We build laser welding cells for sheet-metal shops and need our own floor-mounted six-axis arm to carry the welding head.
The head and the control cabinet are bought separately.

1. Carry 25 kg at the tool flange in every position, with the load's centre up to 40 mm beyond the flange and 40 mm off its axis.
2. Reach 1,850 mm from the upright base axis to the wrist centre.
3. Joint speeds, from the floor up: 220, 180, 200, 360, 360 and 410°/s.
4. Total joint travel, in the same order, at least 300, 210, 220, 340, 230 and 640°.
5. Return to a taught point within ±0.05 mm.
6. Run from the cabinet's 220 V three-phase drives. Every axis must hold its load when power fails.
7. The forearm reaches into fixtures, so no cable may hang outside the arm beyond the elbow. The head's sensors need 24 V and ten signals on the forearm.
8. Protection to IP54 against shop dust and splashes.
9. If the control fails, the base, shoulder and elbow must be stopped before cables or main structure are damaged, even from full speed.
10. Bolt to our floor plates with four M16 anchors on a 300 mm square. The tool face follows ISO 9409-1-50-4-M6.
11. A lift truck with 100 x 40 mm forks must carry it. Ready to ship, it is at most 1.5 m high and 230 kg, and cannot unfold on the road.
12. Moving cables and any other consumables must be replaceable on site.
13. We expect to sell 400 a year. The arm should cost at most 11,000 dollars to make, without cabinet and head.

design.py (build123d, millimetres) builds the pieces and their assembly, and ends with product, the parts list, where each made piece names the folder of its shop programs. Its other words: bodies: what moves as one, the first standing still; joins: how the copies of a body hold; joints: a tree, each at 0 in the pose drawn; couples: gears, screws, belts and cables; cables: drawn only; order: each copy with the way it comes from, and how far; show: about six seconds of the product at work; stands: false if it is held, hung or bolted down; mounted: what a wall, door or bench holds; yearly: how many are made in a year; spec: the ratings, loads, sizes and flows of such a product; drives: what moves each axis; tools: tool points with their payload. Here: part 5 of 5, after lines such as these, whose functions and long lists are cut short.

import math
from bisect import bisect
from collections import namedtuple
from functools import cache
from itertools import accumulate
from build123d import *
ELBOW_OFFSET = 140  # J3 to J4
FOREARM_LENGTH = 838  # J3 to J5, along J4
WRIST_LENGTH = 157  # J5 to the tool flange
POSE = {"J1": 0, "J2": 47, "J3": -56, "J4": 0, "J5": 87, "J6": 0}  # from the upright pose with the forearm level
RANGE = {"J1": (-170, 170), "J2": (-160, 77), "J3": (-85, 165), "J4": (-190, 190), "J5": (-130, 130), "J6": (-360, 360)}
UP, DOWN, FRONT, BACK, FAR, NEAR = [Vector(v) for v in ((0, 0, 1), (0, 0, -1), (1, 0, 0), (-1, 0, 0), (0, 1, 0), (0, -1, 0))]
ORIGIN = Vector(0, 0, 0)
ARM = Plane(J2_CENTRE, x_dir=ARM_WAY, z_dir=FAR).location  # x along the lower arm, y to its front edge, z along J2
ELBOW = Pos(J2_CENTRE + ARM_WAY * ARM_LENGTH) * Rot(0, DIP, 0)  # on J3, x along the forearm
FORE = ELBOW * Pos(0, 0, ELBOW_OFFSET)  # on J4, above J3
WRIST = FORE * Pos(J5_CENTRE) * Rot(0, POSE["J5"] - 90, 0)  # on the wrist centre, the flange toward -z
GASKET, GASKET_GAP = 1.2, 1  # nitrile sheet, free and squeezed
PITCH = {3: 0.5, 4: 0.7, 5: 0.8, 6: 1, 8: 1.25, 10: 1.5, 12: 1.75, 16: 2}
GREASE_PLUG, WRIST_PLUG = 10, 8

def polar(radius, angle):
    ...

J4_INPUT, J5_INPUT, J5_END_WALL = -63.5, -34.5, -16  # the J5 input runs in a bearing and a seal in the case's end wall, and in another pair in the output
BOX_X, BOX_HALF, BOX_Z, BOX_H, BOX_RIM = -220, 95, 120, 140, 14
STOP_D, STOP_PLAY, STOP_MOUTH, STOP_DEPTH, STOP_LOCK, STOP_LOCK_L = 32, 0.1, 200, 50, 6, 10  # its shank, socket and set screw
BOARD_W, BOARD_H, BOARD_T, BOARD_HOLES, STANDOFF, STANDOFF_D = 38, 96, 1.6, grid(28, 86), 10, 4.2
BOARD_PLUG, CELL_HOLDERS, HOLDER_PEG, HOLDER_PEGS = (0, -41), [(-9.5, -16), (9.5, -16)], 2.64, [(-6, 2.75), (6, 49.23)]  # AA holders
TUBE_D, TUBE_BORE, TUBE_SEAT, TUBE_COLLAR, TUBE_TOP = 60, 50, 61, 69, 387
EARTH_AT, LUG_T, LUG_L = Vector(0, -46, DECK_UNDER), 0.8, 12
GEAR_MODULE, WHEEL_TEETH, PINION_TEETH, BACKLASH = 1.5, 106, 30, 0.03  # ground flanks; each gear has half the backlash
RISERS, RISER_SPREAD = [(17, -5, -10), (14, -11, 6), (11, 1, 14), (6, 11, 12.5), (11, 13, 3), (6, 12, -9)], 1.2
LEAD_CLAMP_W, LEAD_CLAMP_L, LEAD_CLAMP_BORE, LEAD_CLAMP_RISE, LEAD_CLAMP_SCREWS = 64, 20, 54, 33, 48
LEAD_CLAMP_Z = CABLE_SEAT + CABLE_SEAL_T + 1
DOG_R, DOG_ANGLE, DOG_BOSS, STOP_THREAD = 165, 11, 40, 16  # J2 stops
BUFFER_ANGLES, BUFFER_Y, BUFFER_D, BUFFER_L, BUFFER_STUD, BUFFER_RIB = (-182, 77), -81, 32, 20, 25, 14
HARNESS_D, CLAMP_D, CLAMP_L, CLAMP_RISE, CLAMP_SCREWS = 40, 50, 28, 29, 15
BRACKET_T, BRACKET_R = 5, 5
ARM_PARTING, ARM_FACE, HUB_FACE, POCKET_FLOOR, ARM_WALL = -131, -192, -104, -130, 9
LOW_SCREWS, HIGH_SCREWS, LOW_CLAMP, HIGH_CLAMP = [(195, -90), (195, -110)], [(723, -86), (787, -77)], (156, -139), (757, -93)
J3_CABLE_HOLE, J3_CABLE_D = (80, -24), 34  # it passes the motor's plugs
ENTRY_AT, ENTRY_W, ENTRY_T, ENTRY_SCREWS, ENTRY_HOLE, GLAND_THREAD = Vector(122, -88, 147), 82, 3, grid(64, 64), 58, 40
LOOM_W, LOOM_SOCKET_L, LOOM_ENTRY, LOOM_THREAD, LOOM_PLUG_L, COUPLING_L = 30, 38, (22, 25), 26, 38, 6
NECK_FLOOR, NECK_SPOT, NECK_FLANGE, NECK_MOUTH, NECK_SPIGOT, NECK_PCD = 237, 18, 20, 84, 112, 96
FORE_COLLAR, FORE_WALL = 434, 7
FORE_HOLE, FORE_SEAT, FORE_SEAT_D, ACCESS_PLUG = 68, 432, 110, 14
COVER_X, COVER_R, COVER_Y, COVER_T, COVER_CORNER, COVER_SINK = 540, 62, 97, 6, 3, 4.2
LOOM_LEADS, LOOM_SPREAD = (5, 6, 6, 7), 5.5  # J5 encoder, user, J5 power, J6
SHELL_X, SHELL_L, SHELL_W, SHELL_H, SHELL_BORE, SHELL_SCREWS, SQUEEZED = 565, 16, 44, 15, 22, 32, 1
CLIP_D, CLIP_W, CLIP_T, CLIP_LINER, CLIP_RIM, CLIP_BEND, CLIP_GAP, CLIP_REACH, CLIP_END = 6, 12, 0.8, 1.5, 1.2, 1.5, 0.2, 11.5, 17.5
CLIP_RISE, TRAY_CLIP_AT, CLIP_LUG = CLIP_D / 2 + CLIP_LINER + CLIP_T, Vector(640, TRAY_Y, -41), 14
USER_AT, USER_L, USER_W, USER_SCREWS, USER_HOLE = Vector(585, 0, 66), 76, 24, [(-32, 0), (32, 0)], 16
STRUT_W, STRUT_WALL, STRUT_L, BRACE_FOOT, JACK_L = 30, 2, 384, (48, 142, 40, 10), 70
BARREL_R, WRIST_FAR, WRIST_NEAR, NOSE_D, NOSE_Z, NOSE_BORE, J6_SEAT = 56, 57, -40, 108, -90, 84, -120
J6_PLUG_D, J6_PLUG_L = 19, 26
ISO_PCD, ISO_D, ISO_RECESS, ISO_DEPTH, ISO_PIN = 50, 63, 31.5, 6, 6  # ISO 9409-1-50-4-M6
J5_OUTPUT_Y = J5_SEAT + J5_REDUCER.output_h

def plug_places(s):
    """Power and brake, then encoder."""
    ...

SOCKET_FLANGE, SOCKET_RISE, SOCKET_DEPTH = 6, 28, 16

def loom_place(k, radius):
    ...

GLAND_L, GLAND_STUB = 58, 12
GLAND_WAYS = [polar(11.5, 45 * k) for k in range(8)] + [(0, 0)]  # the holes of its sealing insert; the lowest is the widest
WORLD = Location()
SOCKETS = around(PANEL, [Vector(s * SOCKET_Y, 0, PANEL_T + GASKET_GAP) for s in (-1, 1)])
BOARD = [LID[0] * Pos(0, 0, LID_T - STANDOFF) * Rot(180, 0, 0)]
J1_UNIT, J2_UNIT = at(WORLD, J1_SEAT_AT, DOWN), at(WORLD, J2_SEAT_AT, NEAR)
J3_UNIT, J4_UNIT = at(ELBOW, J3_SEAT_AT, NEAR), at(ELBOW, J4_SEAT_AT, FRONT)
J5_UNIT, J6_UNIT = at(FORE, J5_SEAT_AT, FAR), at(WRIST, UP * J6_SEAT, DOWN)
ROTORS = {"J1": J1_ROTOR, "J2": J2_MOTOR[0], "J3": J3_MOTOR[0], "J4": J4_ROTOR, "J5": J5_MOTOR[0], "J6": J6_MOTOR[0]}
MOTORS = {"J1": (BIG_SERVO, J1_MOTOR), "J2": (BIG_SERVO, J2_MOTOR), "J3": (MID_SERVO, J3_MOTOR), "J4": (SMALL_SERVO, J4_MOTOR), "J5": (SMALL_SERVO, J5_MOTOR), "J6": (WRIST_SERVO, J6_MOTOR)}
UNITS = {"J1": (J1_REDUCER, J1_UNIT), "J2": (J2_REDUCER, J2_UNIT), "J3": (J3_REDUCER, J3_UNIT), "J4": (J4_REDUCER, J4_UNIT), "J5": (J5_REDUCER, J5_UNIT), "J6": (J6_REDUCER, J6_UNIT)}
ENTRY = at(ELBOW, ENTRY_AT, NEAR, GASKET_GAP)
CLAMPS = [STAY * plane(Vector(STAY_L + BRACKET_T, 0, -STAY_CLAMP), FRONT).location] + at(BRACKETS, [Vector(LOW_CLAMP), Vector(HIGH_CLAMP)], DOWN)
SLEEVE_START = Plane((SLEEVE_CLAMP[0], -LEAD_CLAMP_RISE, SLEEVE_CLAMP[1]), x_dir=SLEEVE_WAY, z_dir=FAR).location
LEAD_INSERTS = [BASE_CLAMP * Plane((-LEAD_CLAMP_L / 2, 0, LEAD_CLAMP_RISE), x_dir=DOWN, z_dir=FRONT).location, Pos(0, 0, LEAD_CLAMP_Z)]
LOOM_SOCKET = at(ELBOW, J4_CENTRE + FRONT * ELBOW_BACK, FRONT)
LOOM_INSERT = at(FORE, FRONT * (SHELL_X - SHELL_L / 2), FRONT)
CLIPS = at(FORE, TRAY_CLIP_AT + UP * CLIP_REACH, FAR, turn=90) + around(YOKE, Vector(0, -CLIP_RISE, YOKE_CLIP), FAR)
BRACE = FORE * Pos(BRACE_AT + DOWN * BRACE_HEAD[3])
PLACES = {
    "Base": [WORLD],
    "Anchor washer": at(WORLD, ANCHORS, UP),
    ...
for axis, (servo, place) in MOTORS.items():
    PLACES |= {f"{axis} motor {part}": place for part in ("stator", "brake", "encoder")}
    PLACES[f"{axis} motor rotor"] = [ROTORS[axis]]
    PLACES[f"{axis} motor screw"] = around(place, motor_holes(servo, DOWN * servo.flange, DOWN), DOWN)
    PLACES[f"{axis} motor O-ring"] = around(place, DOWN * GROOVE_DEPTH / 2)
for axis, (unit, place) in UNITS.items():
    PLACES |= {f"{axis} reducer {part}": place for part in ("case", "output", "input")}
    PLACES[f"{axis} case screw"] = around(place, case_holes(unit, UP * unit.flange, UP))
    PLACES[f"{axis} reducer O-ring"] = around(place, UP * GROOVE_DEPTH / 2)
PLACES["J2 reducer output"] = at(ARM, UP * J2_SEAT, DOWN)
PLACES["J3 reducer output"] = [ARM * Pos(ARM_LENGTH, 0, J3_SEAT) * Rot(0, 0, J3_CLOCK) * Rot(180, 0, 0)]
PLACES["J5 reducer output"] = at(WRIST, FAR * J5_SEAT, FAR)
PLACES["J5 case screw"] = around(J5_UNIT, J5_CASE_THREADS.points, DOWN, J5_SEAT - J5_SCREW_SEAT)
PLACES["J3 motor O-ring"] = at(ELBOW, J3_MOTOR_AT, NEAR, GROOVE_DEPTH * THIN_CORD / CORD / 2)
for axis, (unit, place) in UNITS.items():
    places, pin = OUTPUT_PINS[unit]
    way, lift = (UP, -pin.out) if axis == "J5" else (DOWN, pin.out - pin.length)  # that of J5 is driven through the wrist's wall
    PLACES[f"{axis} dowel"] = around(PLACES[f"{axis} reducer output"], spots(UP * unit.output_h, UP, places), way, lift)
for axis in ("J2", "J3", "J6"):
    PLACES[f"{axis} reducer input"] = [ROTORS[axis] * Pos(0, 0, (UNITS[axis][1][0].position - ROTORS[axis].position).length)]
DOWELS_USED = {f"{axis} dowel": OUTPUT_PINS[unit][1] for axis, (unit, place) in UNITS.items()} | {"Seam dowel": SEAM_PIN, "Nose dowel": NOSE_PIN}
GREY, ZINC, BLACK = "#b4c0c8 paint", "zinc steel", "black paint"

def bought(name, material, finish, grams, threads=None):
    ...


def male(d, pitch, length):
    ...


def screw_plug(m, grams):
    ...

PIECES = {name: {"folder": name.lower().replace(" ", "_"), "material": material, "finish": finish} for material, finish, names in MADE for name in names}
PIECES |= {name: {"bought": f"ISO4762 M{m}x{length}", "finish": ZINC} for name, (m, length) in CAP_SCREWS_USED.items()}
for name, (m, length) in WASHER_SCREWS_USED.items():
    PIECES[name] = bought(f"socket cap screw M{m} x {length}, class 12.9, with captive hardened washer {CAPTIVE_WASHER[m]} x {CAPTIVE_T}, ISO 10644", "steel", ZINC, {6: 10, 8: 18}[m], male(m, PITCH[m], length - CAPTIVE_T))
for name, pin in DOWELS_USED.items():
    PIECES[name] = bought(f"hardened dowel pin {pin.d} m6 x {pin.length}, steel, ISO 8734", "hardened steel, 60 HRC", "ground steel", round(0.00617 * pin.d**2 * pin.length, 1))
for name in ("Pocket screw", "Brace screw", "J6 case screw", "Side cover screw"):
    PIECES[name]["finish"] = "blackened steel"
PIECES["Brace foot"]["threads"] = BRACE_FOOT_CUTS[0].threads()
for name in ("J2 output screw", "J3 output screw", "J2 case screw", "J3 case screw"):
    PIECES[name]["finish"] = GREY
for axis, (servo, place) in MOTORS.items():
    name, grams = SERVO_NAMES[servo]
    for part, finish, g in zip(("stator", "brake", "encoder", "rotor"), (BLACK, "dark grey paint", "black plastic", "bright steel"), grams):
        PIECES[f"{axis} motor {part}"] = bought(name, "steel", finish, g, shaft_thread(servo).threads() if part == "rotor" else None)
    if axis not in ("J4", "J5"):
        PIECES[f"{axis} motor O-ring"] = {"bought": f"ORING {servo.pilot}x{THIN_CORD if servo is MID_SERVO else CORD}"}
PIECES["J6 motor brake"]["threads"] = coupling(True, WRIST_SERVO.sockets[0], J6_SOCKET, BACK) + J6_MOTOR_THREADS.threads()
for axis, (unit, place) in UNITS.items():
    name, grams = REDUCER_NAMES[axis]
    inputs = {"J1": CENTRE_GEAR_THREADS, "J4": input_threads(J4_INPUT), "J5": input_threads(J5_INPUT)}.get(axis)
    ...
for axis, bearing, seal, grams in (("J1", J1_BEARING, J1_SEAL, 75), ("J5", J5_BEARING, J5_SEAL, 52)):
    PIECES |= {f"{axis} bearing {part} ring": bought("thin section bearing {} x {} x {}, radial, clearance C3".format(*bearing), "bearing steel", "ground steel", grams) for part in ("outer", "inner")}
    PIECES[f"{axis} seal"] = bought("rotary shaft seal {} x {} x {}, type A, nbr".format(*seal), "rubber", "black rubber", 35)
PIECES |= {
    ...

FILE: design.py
    "Gland nut": bought("nickel-plated brass lock nut M40 x 1.5", "brass", "nickel", 25, [{"male": False, "d": GLAND_THREAD, "pitch": 1.5, "from": [0, 0, 0], "to": [0, 0, 5]}]),
    "Buffer": bought("stop bolt M16 x 25, class 10.9, cap head with bonded urethane jacket 32 x 20", "steel", "black rubber", 95, male(STOP_THREAD, PITCH[STOP_THREAD], BUFFER_STUD)),
    "Core plug": bought("cup core plug DIN 443, 56 mm", "steel", GREY, 40),
    "Earth lug": bought("right-angle ring terminal M5 for 4 mm2, tinned", "copper", "tin", 2),
    "Standoff": {"bought": f"STANDOFF M3x{STANDOFF}"},
    "Anchor screw": bought("floor anchor screw M16 with socket head, drawn down to the floor", "steel", "blackened steel", 110),
    "Anchor washer": {"bought": "ISO7089 M16", "finish": "blackened steel"},
    "J1 pinion washer": bought("large washer DIN 440, 9 x 28 x 3", "steel", ZINC, 13),
    "Bumper washer": bought("large washer ISO 7093, 13 x 37 x 3", "steel", ZINC, 22),
    "Grease plug": screw_plug(GREASE_PLUG, 3.9),
    "Access plug": screw_plug(ACCESS_PLUG, 9.4),
    "Wrist grease plug": screw_plug(WRIST_PLUG, 2.5),
    "Stop pin screw": {"bought": f"ISO4026 M{STOP_LOCK}x{STOP_LOCK_L}"},
    "Stop pad screw": {"bought": "ISO10642 M5x16"},
    "J1 wheel screw": {"bought": "ISO10642 M5x30"},
    "J5 output screw": {"bought": "ISO10642 M5x16"},
    "Blanking screw": {"bought": "ISO7380 M5x6", "finish": ZINC},
    "Jack screw": {"bought": f"ISO4017 M12x{JACK_L}", "finish": ZINC},
    "Jack nut": {"bought": "ISO4032 M12", "finish": ZINC},
}


def each(*names):
    """Copies by name: all of a piece, or (piece, first, last)."""
    spans = [(n, 1, len(PLACES[n])) if isinstance(n, str) else n for n in names]
    return [f"{name}-{k}" for name, first, last in spans for k in range(first, last + 1)]


def motor_case(axis):
    return [f"{axis} motor {part}" for part in ("stator", "brake", "encoder", "screw", "O-ring") if f"{axis} motor {part}" in PIECES]


def reducer_seat(axis):
    return [f"{axis} reducer case", f"{axis} reducer O-ring", f"{axis} case screw"]


def cable_clip(k):
    return [(f"Cable clip {part}", k, k) for part in ("band", "liner", "screw")]


BODIES = {
    "base": each("Base", "J1 reducer output"),
    "turret": each("Turret", "J1 seal", "J1 bearing outer ring", *reducer_seat("J1"), *reducer_seat("J2"), *motor_case("J1"), *motor_case("J2"), "Stop pad", "Stop pad screw", "Buffer", "Zero plate", "Zero plate screw",
                   ("Grease plug", 1, 2), "Brace tie screw", "Cable seal", "Turret bracket", ("Bracket screw", 1, 2), ("Harness clamp", 1, 1), ("Clamp screw", 1, 2),
                   "Lead bracket", ("Bracket screw", 7, 8), ("Harness clamp", 4, 4), ("Lead clamp", 2, 2), ("Lead insert", 2, 2), ("Clamp screw", 7, 10)),
    "lower arm": each("Lower arm", "J2 reducer output", "J3 reducer output", "J2 output screw", "J3 output screw", "J2 dowel", "J3 dowel", "Core plug", "Stop screw", ("Grease plug", 3, 4), "Shoulder bracket", "Elbow bracket",
                      ("Bracket screw", 3, 6), ("Harness clamp", 2, 3), ("Clamp screw", 3, 6)),
    "elbow": each("Elbow", *reducer_seat("J3"), *reducer_seat("J4"), *motor_case("J3"), *motor_case("J4"), "J4 spigot O-ring", ("Grease plug", 5, 7), "Motor gasket", "Motor cover", "Motor cover screw", "Elbow gasket", "Elbow cover", "Elbow cover screw",
                  "Harness gasket", "Harness plate", "Harness plate screw", "Gland", "Gland nut", "Bumper", "Bumper bush", "Bumper washer", "Bumper screw", ("Motor plate", 1, 1), ("Motor plate screw", 1, 4), "J4 belt",
                  "Loom bar", ("Bracket screw", 9, 10), "Loom socket", "Loom socket screw", "Loom plug", ("Blanking washer", 9, 10), ("Blanking screw", 9, 10)),
    "forearm": each("Neck", "J4 reducer output", "J4 output screw", "J4 cable tube", "J4 tube screw", "Forearm", "Forearm screw", "Access plug", "Brace screw", "User gasket", "User connector", "User connector screw", "Side gasket", "Side cover", "Side cover screw",
                    ("Blanking washer", 1, 8), ("Blanking screw", 1, 8), "J4 dowel", "Seam dowel", "Loom shell", "Loom insert", "Loom shell screw", *cable_clip(1),
                    "Neck O-ring", "Trunnion O-ring", "Trunnion", "Trunnion screw", "J5 bearing inner ring", *reducer_seat("J5"), *motor_case("J5"), ("Motor plate", 2, 2), ("Motor plate screw", 5, 8), "J5 belt"),
    "wrist": each("Wrist housing", "J5 reducer output", "J5 output screw", "J5 bearing outer ring", "J5 seal", "Wrist O-ring", "J5 dowel", "Nose dowel", "J6 adapter", "Wrist grease plug", "J6 plug", *reducer_seat("J6"), *motor_case("J6"),
                  "Cable yoke", "Cable yoke screw", *cable_clip(2)),
    "flange": each("Tool flange", "J6 reducer output", "J6 output screw", "J6 dowel"),
    "J1 input": each("J1 reducer input", "J1 wheel", "J1 wheel screw", "J1 bearing inner ring"),
    "J1 rotor": each("J1 motor rotor", "J1 pinion", "J1 pinion washer", "J1 shaft screw"),
    "J2 rotor": each("J2 motor rotor", "J2 reducer input", "J2 shaft screw"),
    "J3 rotor": each("J3 motor rotor", "J3 reducer input", "J3 shaft screw"),
    "J4 input": each("J4 reducer input", ("Reducer pulley", 1, 1), ("Pulley screw", 1, 6)),
    "J4 rotor": each("J4 motor rotor", ("Motor pulley", 1, 1), ("Pulley set screw", 1, 1)),
    "J5 input": each("J5 reducer input", ("Reducer pulley", 2, 2), ("Pulley screw", 7, 12)),
    "J5 rotor": each("J5 motor rotor", ("Motor pulley", 2, 2), ("Pulley set screw", 2, 2)),
    "J6 rotor": each("J6 motor rotor", "J6 reducer input", "J6 shaft screw"),
    "brace": each("Brace head", "Brace strut", "Brace foot", "Brace tie", "Jack screw", "Jack nut"),
}


def xyz(vector):
    return [round(v, 4) for v in vector]


def point(frame, *p):
    return xyz((frame * Pos(*p)).position)


def heading(frame, way=UP):
    return xyz((frame * Pos(way)).position - frame.position)


BRACE_AWAY = 700
# J2 reaches its whole range with the elbow opened, and J3 with the wrist straight.
FIRST = {"J2": {"J3": 140}, "J3": {"J5": -POSE["J5"]}}


def hinge(name, on, moves, frame, way=UP):
    joint = {"name": name, "type": "hinge", "on": on, "moves": moves, "at": point(frame, ORIGIN), "axis": heading(frame, way)}
    return joint | ({"range": [end - POSE[name] for end in RANGE[name]], "after": {"brace": BRACE_AWAY} | FIRST.get(name, {})} if name in RANGE else {})


JOINTS = [
    hinge("J1", "base", "turret", J1_UNIT[0], DOWN),
    hinge("J2", "turret", "lower arm", J2_UNIT[0]),
    hinge("J3", "lower arm", "elbow", J3_UNIT[0]),
    hinge("J4", "elbow", "forearm", J4_UNIT[0]),
    hinge("J5", "forearm", "wrist", J5_UNIT[0]),
    hinge("J6", "wrist", "flange", J6_UNIT[0]),
    *[hinge(f"{axis} input", on, f"{axis} input", UNITS[axis][1][0]) for axis, on in (("J1", "turret"), ("J4", "elbow"), ("J5", "forearm"))],
    *[hinge(f"{axis} rotor", on, f"{axis} rotor", ROTORS[axis]) for axis, on in zip(ROTORS, ("turret", "turret", "elbow", "elbow", "forearm", "wrist"))],
    {"name": "brace", "type": "slide", "on": "base", "moves": "brace", "at": point(BRACE, ORIGIN), "axis": [0, 1, 0], "range": [0, BRACE_AWAY], "loose": True},
]


def geared(axis, follower, sense):
    return {"follows": f"{axis} {follower}", "drive": axis, "ratio": sense * UNITS[axis][0].ratio, "between": each(f"{axis} reducer input", f"{axis} reducer output"), "unit": True}


COUPLES = [
    geared("J1", "input", -1), geared("J2", "rotor", 1), geared("J3", "rotor", -1), geared("J4", "input", -1), geared("J5", "input", -1), geared("J6", "rotor", -1),
    {"follows": "J1 rotor", "drive": "J1 input", "ratio": -WHEEL_TEETH / PINION_TEETH, "between": each("J1 pinion", "J1 wheel")},
    {"follows": "J4 rotor", "drive": "J4 input", "between": ["Motor pulley-1", "Reducer pulley-1"], "belt": "J4 belt-1"},
    {"follows": "J5 rotor", "drive": "J5 input", "between": ["Motor pulley-2", "Reducer pulley-2"], "belt": "J5 belt-1"},
]

# Rated and peak torque at the joint: the motor's x the ratio x 0.8 (0.7 in the wrist), or the reducer's rating where that is less.
# With 25 kg the controller takes J1 to J3 to full speed in 0.4 s or more. All three starting together then tilt J4's bearing with 1,070 N m, of 1,160 allowed;
# J3's peak torque gives it 1,120, and an emergency stop at J1's peak 1,830, of 2,320 allowed for a moment.
DRIVES = [
    {"joint": axis, "by": each(f"{axis} motor stator", f"{axis} motor rotor"), "rated": rated, "peak": peak, "speed": speed, "brake": True}
    for axis, rated, peak, speed in (("J1", 1030, 2940, 220), ("J2", 1225, 3000, 180), ("J3", 555, 1500, 200), ("J4", 70, 210, 360), ("J5", 63, 137, 360), ("J6", 39, 98, 410))
]

JOINS = [
    ["J1 cable tube-1", "Base-1", "press"], ["Cable seal-1", "Turret-1", "press"],
    ["J1 seal-1", "Turret-1", "press"], ["J1 bearing inner ring-1", "J1 reducer input-1", "press"],
    ["J5 seal-1", "Wrist housing-1", "press"], ["J5 bearing outer ring-1", "Wrist housing-1", "press"],
    *[[copy, f"{link}-1", "press"] for name, link in zip(DOWELS_USED, ("Base", "Lower arm", "Lower arm", "Neck", "Wrist housing", "Tool flange", "Neck", "Wrist housing")) for copy in each(name)],
    *[[insert, clamp, "clamp"] for insert, clamp in zip(each("Lead insert"), each("Lead clamp"))],
    *[["Loom insert-1", shell, "clamp"] for shell in each("Loom shell")],
    *[[copy, "Lower arm-1", "press"] for copy in each("Core plug")],
    *[[copy, "Battery lid-1", "press"] for copy in each("Standoff")],  # self-clinching
    *[[copy, f"Pocket plate-{k}", "weld"] for k in (1, 2) for copy in each(("Pocket bar", k, k), ("Pocket loop", 2 * k - 1, 2 * k))],  # MAG fillets
    ["Brace strut-1", "Brace head-1", "weld"], ["Brace strut-1", "Brace foot-1", "weld"], ["Brace tie-1", "Brace foot-1", "weld"],
    *[[screw, washer, "rests"] for screw, washer in zip(each("Anchor screw"), each("Anchor washer"))], *[[washer, "Base-1", "rests"] for washer in each("Anchor washer")],
]


def put(names, way=None, travel=60):
    """A step of the assembly; unless a way is given, copies come along their own z, as screws do."""
    names = each(*names) if isinstance(names, list) else each(names)
    piece, _, number = names[0].rpartition("-")
    return {"put": names, "from": xyz(way) if way else heading(PLACES[piece][int(number) - 1]), "travel": travel}


def first(*names):
    return {"put": each(*names)}


def built(name, steps, way, travel):
    """A group that is built aside, then put in."""
    return [{"group": name, "steps": steps}, {"put": ["@" + name], "from": xyz(way), "travel": travel}]


def motor(axis):
    return [f"{axis} motor {part}" for part in ("stator", "brake", "encoder", "rotor")]


def reducer(axis):
    return [f"{axis} reducer {part}" for part in ("case", "output", "input")]


def sealed_reducer(axis):
    return [first(*reducer(axis)), put(f"{axis} reducer O-ring", heading(UNITS[axis][1][0], DOWN), 100)]


def sealed_motor(axis):
    return [first(*motor(axis)), put(f"{axis} motor O-ring", travel=70)]


def belt_motor(axis, k):
    ahead = heading(MOTORS[axis][1][0])
    return [first(*motor(axis)), put(("Motor plate", k, k), ahead), put(f"{axis} motor screw", travel=130), put(("Motor pulley", k, k), ahead), put(("Pulley set screw", k, k), travel=30)]


def bracket(name, k, way, travel):
    steps = [first(name), put(("Harness clamp", k, k)), put(("Clamp screw", 2 * k - 1, 2 * k), travel=20)]
    return [*built(name.lower(), steps, way, travel), put(("Bracket screw", 2 * k - 1, 2 * k))]


def lead_clamp(k, way):
    return built(f"lead clamp {k}", [first(("Lead clamp", k, k)), put(("Lead insert", k, k), travel=30)], way, 30)


def clip_steps(k, travel):
    *clip, screw = cable_clip(k)
    return [put(clip, travel=travel), put(screw, travel=travel)]


def blanks(k0, k1):
    return [put((name, k0, k1), travel=15) for name in ("Blanking washer", "Blanking screw")]


def fork_pocket(k, way):
    steps = [first(("Pocket plate", k, k)), put(("Pocket bar", k, k), UP), put(("Pocket loop", 2 * k - 1, 2 * k), UP)]
    return [*built(f"fork pocket {k}", steps, way, 150), put(("Pocket screw", 2 * k - 1, 2 * k))]


AHEAD, ASTERN, NOSEWARD = heading(FORE, FRONT), heading(FORE, BACK), heading(WRIST, DOWN)
J1_DRIVE = [*sealed_reducer("J1"), put("J1 wheel", UP), put("J1 wheel screw"), put(["J1 bearing outer ring", "J1 bearing inner ring"], UP)]
TURRET_STEPS = [first("Turret"), put("J1 seal", DOWN, 140), *built("J1 reducer", J1_DRIVE, DOWN, 130), put("J1 case screw")]
PANEL_STEPS = [first("Connector plate"), put("Socket gasket"), put("Power connector"), put("Signal connector"), put("Base connector screw")]
LID_STEPS = [first("Battery lid"), put("Standoff", BACK), put("Battery board"), put("Board screw")]
J6_DRIVE = [
    first("J6 adapter"), *built("J6 motor", sealed_motor("J6"), heading(WRIST), 60), put("J6 motor screw", travel=130), *[put(("Wrist grease plug", k, k)) for k in (1, 2)],
    *built("J6 reducer", sealed_reducer("J6"), NOSEWARD, 60), put("J6 shaft screw"),
]
WRIST_STEPS = [first("Wrist housing"), put(["J5 bearing outer ring", "J5 bearing inner ring"], FAR), put("J5 seal", FAR), put("Nose dowel")]
ROOF_STEPS = [first("Lead bracket"), *lead_clamp(2, FAR), put(("Harness clamp", 4, 4)), put(("Clamp screw", 7, 10), travel=20)]
LOOM_STEPS = [first("Loom bar"), put("Loom socket"), put("Loom socket screw"), put("Loom plug")]
FLOOR_STEPS = [first("Base cover"), *lead_clamp(1, UP), put(("Blanking washer", 11, 12), travel=20), put("Base clamp screw", travel=20)]
J4_DRIVE = [*sealed_reducer("J4"), put(("Reducer pulley", 1, 1)), put(("Pulley screw", 1, 6))]
ELBOW_STEPS = [
    first("Elbow"), *[put(("Grease plug", k, k)) for k in (5, 6, 7)], *built("J3 reducer", sealed_reducer("J3"), NEAR, 90), put("J3 case screw"),
    put("J3 motor O-ring", FAR), put(motor("J3"), FAR, 180), put("J3 motor screw", travel=170), put("J3 shaft screw", travel=90),
    put("J4 spigot O-ring"), *built("J4 reducer", J4_DRIVE, AHEAD, 120), put("J4 case screw"),
    *built("J4 motor", belt_motor("J4", 1), ASTERN, 250), {"put": ["J4 belt-1"], "in_place": "wound"}, put(("Motor plate screw", 1, 4), travel=160),
    put("Bumper bush"), put("Bumper"), put("Bumper washer"), put("Bumper screw", travel=70),
]
PEDESTAL_STEPS = [
    first("Base"), put("Deck plug"), put(("Grease plug", 8, 8)), put("J1 dowel"), put("J1 cable tube", DOWN, 420), *built("turret", TURRET_STEPS, UP, 180), put("J1 output screw", travel=230),
    put("Earth lug", travel=230), put("Earth screw", travel=230), put("Base gasket", DOWN), *built("base cover", FLOOR_STEPS, DOWN, 90), put("Base cover screw"),
]
ORDER = [
    *built("pedestal", PEDESTAL_STEPS, UP, 50),
    put("Anchor washer"), put("Anchor screw"),
    put("Stop pin", travel=140), put("Stop pin screw"),
    put("Connector gasket"), *built("connector panel", PANEL_STEPS, BACK, 60), put("Connector plate screw"),
    put("Battery gasket"), *built("battery lid", LID_STEPS, BACK, 80), put("Battery lid screw"),
    put("Cable seal", travel=30), {"group": "lead bracket", "steps": ROOF_STEPS}, {"put": ["@lead bracket"], "path": [xyz(UP * 6), xyz(BACK * 200)]}, put(("Bracket screw", 7, 8)),
    *built("J2 reducer", sealed_reducer("J2"), NEAR, 130), put("J2 case screw"),
    *built("J2 motor", sealed_motor("J2"), FAR, 200), put("J2 motor screw", travel=240), put("J2 shaft screw", travel=100), put(("Grease plug", 1, 1)), put(("Grease plug", 2, 2)),
    *built("J1 motor", [*sealed_motor("J1"), put("J1 pinion"), put("J1 pinion washer"), put("J1 shaft screw")], UP, 300), put("J1 motor screw", travel=280),
    *[step for k in (1, 2) for step in (put(("Stop pad", k, k), travel=15), put(("Stop pad screw", 2 * k - 1, 2 * k), travel=20))],
    put("Buffer"), put("Zero plate"), put("Zero plate screw"), *bracket("Turret bracket", 1, UP, 80),
    *built("lower arm", [first("Lower arm"), put("Core plug"), put("Stop screw"), put("J2 dowel"), put("J3 dowel")], NEAR, 80), put("J2 output screw", travel=110), put(("Grease plug", 3, 4), travel=90),
    *bracket("Shoulder bracket", 2, NEAR, 60), *bracket("Elbow bracket", 3, NEAR, 60),
    *built("elbow", ELBOW_STEPS, FAR, 100), put("J3 output screw", travel=110),
    *built("neck", [first("Neck"), put("J4 dowel"), put("Seam dowel")], AHEAD, 60), put("J4 output screw", travel=220), put("J4 cable tube", travel=320), put("J4 tube screw", travel=200),
    put("Neck O-ring"), put("Forearm", AHEAD), put("Forearm screw", travel=330), put("Access plug", travel=20),
    # The J5 unit goes into the near cheek from inside the fork, and the wrist is screwed to it through the trunnion's bore.
    {"group": "J5 reducer", "steps": sealed_reducer("J5")}, {"put": ["@J5 reducer"], "path": [xyz(FAR * (2 - J5_INPUT)), xyz(Vector(AHEAD) * 160)]}, put("J5 case screw"),
    {"group": "wrist", "steps": WRIST_STEPS}, {"put": ["@wrist"], "path": [xyz(FAR * (J5_OUTPUT_Y - WRIST_NEAR + 1)), xyz(Vector(NOSEWARD) * 160)]}, put("J5 dowel", travel=150), put("J5 output screw", travel=150),
    put("Trunnion O-ring"), put("Trunnion"), put("Trunnion screw"),
    put("Wrist O-ring"), *built("J6 drive", J6_DRIVE, NOSEWARD, 150), put("J6 case screw", travel=70), put("J6 plug", travel=80),
    *built("cable yoke", [first("Cable yoke"), *clip_steps(2, 20)], FAR, 80), put("Cable yoke screw", travel=80),
    *built("tool flange", [first("Tool flange"), put("J6 dowel")], NOSEWARD, 60), put("J6 output screw"),
    put(("Reducer pulley", 2, 2)), put(("Pulley screw", 7, 12)), *built("J5 motor", belt_motor("J5", 2), NEAR, 180), {"put": ["J5 belt-1"], "in_place": "wound"}, put(("Motor plate screw", 5, 8)),
    *built("loom socket", LOOM_STEPS, ASTERN, 160), put(("Bracket screw", 9, 10)),
    put(("Loom shell", 1, 1), FAR, 130), put("Loom insert", FAR, 130), put(("Loom shell", 2, 2), FAR, 130), put("Loom shell screw", travel=140), *clip_steps(1, 40),
    put("User gasket"), put("User connector"), put("User connector screw"),
    put("Harness gasket"), *built("harness entry", [first("Harness plate"), put("Gland"), put("Gland nut")], NEAR, 60), put("Harness plate screw"),
    put("Motor gasket", FAR, 180), put("Motor cover", FAR, 180), put("Motor cover screw", travel=180), *blanks(9, 9), *blanks(10, 10),
    put("Elbow gasket", ASTERN, 140), put("Elbow cover", ASTERN, 140), put("Elbow cover screw", travel=140),
    *[step for k in (1, 2) for step in (put(("Side gasket", k, k)), put(("Side cover", k, k)), put(("Side cover screw", 11 * k - 10, 11 * k)), *blanks(4 * k - 3, 4 * k))],
    *fork_pocket(1, NEAR), *fork_pocket(2, FAR),
    *built("brace", [first("Brace strut"), put("Brace head"), put("Brace foot", DOWN), put("Brace tie", DOWN), put("Jack nut"), put("Jack screw", travel=80)], FAR, 250), put("Brace screw"), put("Brace tie screw"),
]

# ---------------------------------------------------------------- cables
def via(body, frame, *stations):
    """Points of a cable on one body, each with its heading, in the coordinates of a link or piece."""
    return [[body, point(frame, Vector(p)), heading(frame, Vector(way).normalized())] for p, way in stations]


def cable(d, finish, *runs):
    return {"d": d, "finish": finish, "through": [station for run in runs for station in run]}


def riser(k, pin, *onward):
    """From a base connector through the clamp on the cover, up the J1 tube, where it is free to twist, and through the cable seal and the clamp above it."""
    d, x, y = RISERS[k]
    low, high = [via(body, insert, *[((RISER_SPREAD * x, RISER_SPREAD * y, z), UP) for z in (start, LEAD_CLAMP_L)]) for body, insert, start in zip(("base", "turret"), LEAD_INSERTS, (0, TUBE_TOP - LEAD_CLAMP_Z))]
    return cable(d, (POWER, SIGNAL)[k % 2], via("base", SOCKETS[k % 2], ((0, pin, -SOCKET_DEPTH), DOWN)), low, via("base", WORLD, ((x, y, BOX_Z), UP)), high, *onward)


def plug(body, axis, k, way):
    """The end on a motor's power (0) or encoder (1) plug, met along way."""
    servo, (place,) = MOTORS[axis]
    tip = plug_places(servo)[k]
    return via(body, place, (tip if way == BACK else tip + BACK * servo.plug / 2 - way * servo.sockets[k] / 2, way))


def gland_exit(way):
    x, z = GLAND_WAYS[way]
    return via("elbow", ELBOW, ((ENTRY_AT.X + x, ENTRY_AT.Y - 4, ENTRY_AT.Z + z), FAR), ((ENTRY_AT.X + x, ENTRY_AT.Y + 8, ENTRY_AT.Z + z), FAR))


def to_loom_socket(k, way):
    """From the gland into the side of the loom's socket."""
    (u, v), (reach, z) = polar(7, 72 * k), LOOM_ENTRY
    x, height = GLAND_WAYS[way]
    return gland_exit(way) + via("elbow", ELBOW, ((91 + (x + u) / 2, -51 + u, ELBOW_OFFSET + (height + v + 7) / 2), BACK)) + via("elbow", LOOM_SOCKET[0], ((-reach, v, z + u), FRONT))


def loom(k, finish, *onward):
    """From the loom's plug through the J4 tube and the neck, where it is free to twist, to the clamp in the forearm."""
    y, z = loom_place(k, 4.6)
    twisted = via("forearm", FORE, ((NECK_FLOOR + 10, y, z), FRONT), ((FORE_COLLAR, 2 * y, 2 * z), FRONT))
    clamped = via("forearm", LOOM_INSERT[0], *[((*loom_place(k, LOOM_SPREAD), end), UP) for end in (0, SHELL_L)])
    return cable(LOOM_LEADS[k], finish, via("elbow", LOOM_SOCKET[0], ((y, z, LOOM_SOCKET_L + LOOM_PLUG_L), UP)), twisted, clamped, *onward)


def far_tray():
    """Over the J5 motor to the clip in the far tray, in a slack bow that takes J5's twist, and in along that axis through the yoke's clip."""
    half = CLIP_W / 2 + CLIP_RIM
    fixed, turning = [via(body, clip, *[(UP * CLIP_RISE + way * s, way) for s in (-half, half)]) for body, clip, way in zip(("forearm", "wrist"), CLIPS, (NEAR, FAR))]
    bow = via("forearm", FORE, ((740, COVER_Y - 12, 34), FRONT), ((FOREARM_LENGTH - 22, COVER_Y - 3, 8), (1, 0, -0.36)))
    return via("forearm", FORE, ((602, 42, -17), (0, 1, -0.33))) + fixed + bow + turning + via("wrist", PLACES["J6 plug"][0], (UP * J6_PLUG_L, DOWN))


def under_hood(way, x, z, far):
    """From the gland down the elbow and through its wall to the J3 motor."""
    hole = Vector(J3_CABLE_HOLE[0] + x, 0, J3_CABLE_HOLE[1] + z)
    return gland_exit(way) + via("elbow", ELBOW, ((108 + 2 * x, -46, 110), (-0.3, 0.3, -1)), ((93 + x, -26, 22), (-0.2, 0, -1)), (hole, (0, 1, -0.2)), ((74 + 2 * x, far, -26 + z), (-0.4, 1, -0.1)))


HARNESS = (
    via("turret", SLEEVE_START, *[((x, 0, CLAMP_RISE), FRONT) for x in (-CLAMP_L / 2, CLAMP_L / 2)]) + via("turret", WORLD, ((-135, -18, 508), (-1, -0.25, -0.1)), ((-208, -62, 435), (-0.2, -0.45, -1)))
    + via("turret", CLAMPS[0], ((0, 0, CLAMP_RISE), FRONT)) + via("turret", WORLD, ((15, -315, 342), (1, -0.4, 0)))
    + via("lower arm", WORLD, ((144, -349, 399), (0.2, 0.25, 1)))
    + via("lower arm", ARM, ((*LOW_CLAMP, ARM_FACE - BRACKET_T - CLAMP_RISE), FRONT), ((420, -146, -214), FRONT), ((*HIGH_CLAMP, ARM_FACE - BRACKET_T - CLAMP_RISE), (1, 0.1, 0)))
    + via("lower arm", ELBOW, ((-64, -217, -4), UP))
    + via("elbow", ELBOW, ((20, -212, 122), (1, 0, 0.6))) + via("elbow", ENTRY[0], ((0, 0, ENTRY_T + GLAND_L), DOWN), ((0, 0, ENTRY_T + HARNESS_D / 2), DOWN))
)
POWER, SIGNAL = "orange plastic", "violet plastic"  # the usual sheaths of servo and bus cables

# The controller stands in a cabinet of its own; the cables end at the base's two connectors.
# Power connector, 220 V three-phase from six servo drivers, each limited to its axis's peak torque. One module of 40 A contacts each for J1 and J2, 14 A (40 A and 33 A peak) on 2.5 mm2,
# and for J3, 9 A (24 A) on 1.5 mm2; nine 10 A contacts of the fourth module for J4 to J6, 2.8 A (8.4 A) on 0.5 mm2.
# Signal connector, 12 pins, 24 V 4 A from the cabinet's brake relays: one pair in each motor cable. The cabinet holds the fuses; its stop circuit cuts the drivers and drops the brakes.
# Earth goes to a lug in the base, and by a core in each motor cable to that motor's frame and link. The lower arm has no motor; an earth core leaves the sleeve at its bracket
# Signal connector, 48 pins, 5 V 1.2 A from the drivers: six encoders on RS-485; 3.6 V from the battery board keeps their turn counts. 24 V 2 A and ten signals go to the user connector.
# The cores for J3 to J6 and the user connector run as two bundles up the J1 tube, then in one sleeve to the elbow. Those of the wrist go on from the loom's plug, J6 in one hybrid cable.
# The leads that twist in J1, J4 and J5 are robot cables made for torsion, and each is gripped in rubber at both ends of its twist, but in J4 by the loom's plug at one end.
CABLES = [
    cable(HARNESS_D, "#c4c6cc plastic", HARNESS),
    riser(0, 14, via("turret", SLEEVE_START, ((-CLAMP_L / 2, 8, CLAMP_RISE - 6), FRONT))),
    riser(1, -26, via("turret", SLEEVE_START, ((-CLAMP_L / 2, 3, CLAMP_RISE + 10), FRONT))),
    riser(2, -16, via("turret", WORLD, ((-14, 28, 492), (-0.6, 0.1, 0.8)), ((-56, 34, 530), (-0.8, 0.45, 0.4))), plug("turret", "J1", 0, FAR)),
    riser(3, 8, via("turret", WORLD, ((8, 22, 502), (-0.3, 0.1, 1)), ((-45, 26, 567), (-0.8, 0.2, 0.5))), plug("turret", "J1", 1, FAR)),
    riser(4, 30, via("turret", WORLD, ((53, 20, 454), (1, 0.25, 0)), ((106, 36, 428), (0.8, 0.35, -0.45)), ((150, 118, 420), FAR)), plug("turret", "J2", 0, DOWN)),
    riser(5, -8, via("turret", WORLD, ((36, 10, 440), (0.7, 0.7, -0.1)), ((94, 52, 408), (0.3, 1, 0)), ((104, 157, 414), FAR)), plug("turret", "J2", 1, FAR)),
    cable(8, POWER, under_hood(6, -3, -4, 28), plug("elbow", "J3", 0, DOWN)),
    cable(5, SIGNAL, under_hood(7, 4, 4, 96), plug("elbow", "J3", 1, NEAR)),
    cable(6, POWER, gland_exit(3), via("elbow", ELBOW, ((85, -44, 166), (-1, 0.5, 0)), ((46, -10, 164), (-0.7, 1, 0)), ((28, 30, 174), (0, 1, 0.2))), plug("elbow", "J4", 0, NEAR)),
    cable(5, SIGNAL, gland_exit(2), via("elbow", ELBOW, ((85, -46, 174), (-1, 0.4, 0)), ((34, -22, 163), (-1, 0.6, 0))), plug("elbow", "J4", 1, NEAR)),
    *[cable(d, finish, to_loom_socket(k, way)) for k, (d, finish, way) in enumerate([(5, SIGNAL, 0), (6, "grey plastic", 1), (5, SIGNAL, 8), (6, POWER, 4), (6, POWER, 5)])],
    loom(0, SIGNAL, plug("forearm", "J5", 1, BACK)),
    loom(1, "grey plastic", via("forearm", FORE, ((USER_AT.X + 8, -4, 24), UP), (USER_AT + DOWN * (8 - GASKET_GAP), UP))),
    loom(2, POWER, plug("forearm", "J5", 0, BACK)),
    loom(3, POWER, far_tray()),
    cable(6, "black plastic", via("base", SOCKETS[1], ((-12, 0, -SOCKET_DEPTH), DOWN)), via("base", SOCKETS[0], ((12, 0, -SOCKET_DEPTH), UP))),  # the brakes' cores, to the motor cables
    cable(4, "yellow plastic", via("base", SOCKETS[0], ((8, -36, -SOCKET_DEPTH), DOWN)), via("base", WORLD, ((-70, -40, 165), FRONT)), via("base", PLACES["Earth lug"][0], ((LUG_L, 0, LUG_L), DOWN))),
    cable(4, "red plastic", via("base", BOARD[0], ((*BOARD_PLUG, BOARD_T + 7), UP)), via("base", WORLD, ((-160, 20, 76), (0.6, 0.8, 0)), ((-164, 68, 86), (-0.6, 0.2, 0.6))), via("base", SOCKETS[1], ((10, 20, -SOCKET_DEPTH), UP))),
]

product = {
    "name": "Six-axis laser welding arm, 25 kg, 1850 mm",
    "yearly": 400,
    "pieces": PIECES,
    "bodies": BODIES,
    "joins": JOINS,
    "joints": JOINTS,
    "couples": COUPLES,
    "drives": DRIVES,
    "tools": [{"on": "Tool flange-1", "at": point(WRIST, 0, 0, -WRIST_LENGTH), "payload_kg": 25}],
    "cables": CABLES,
    "order": ORDER,
    "show": [
        {"move": {"brace": BRACE_AWAY}, "seconds": 0.6},
        {"move": {"J1": -35, "J2": -62, "J3": 62, "J4": 25, "J5": -15, "J6": -100}, "seconds": 1.8},
        {"move": {"J1": -30, "J2": -84, "J3": 58, "J4": 30, "J5": -25, "J6": -190}, "seconds": 0.9},
        {"move": {"J1": 30, "J2": -84, "J3": 58, "J4": -30, "J5": -25, "J6": 190}, "seconds": 2.4, "steady": True},
        {"move": {"J1": 45, "J2": -40, "J3": 75, "J4": -90, "J5": -130, "J6": 0}, "seconds": 1.2},
        {"move": {"J1": 0, "J2": 0, "J3": 0, "J4": 0, "J5": 0, "J6": 0}, "seconds": 1.4},
    ],
    "stands": False,
    "mounted": each("Base"),
    "spec": {"grams": 175000 + 6000, "volts": 220, "ip": 54, "mates": [["Tool flange-1", f"PCD {ISO_PCD}"]]},
}
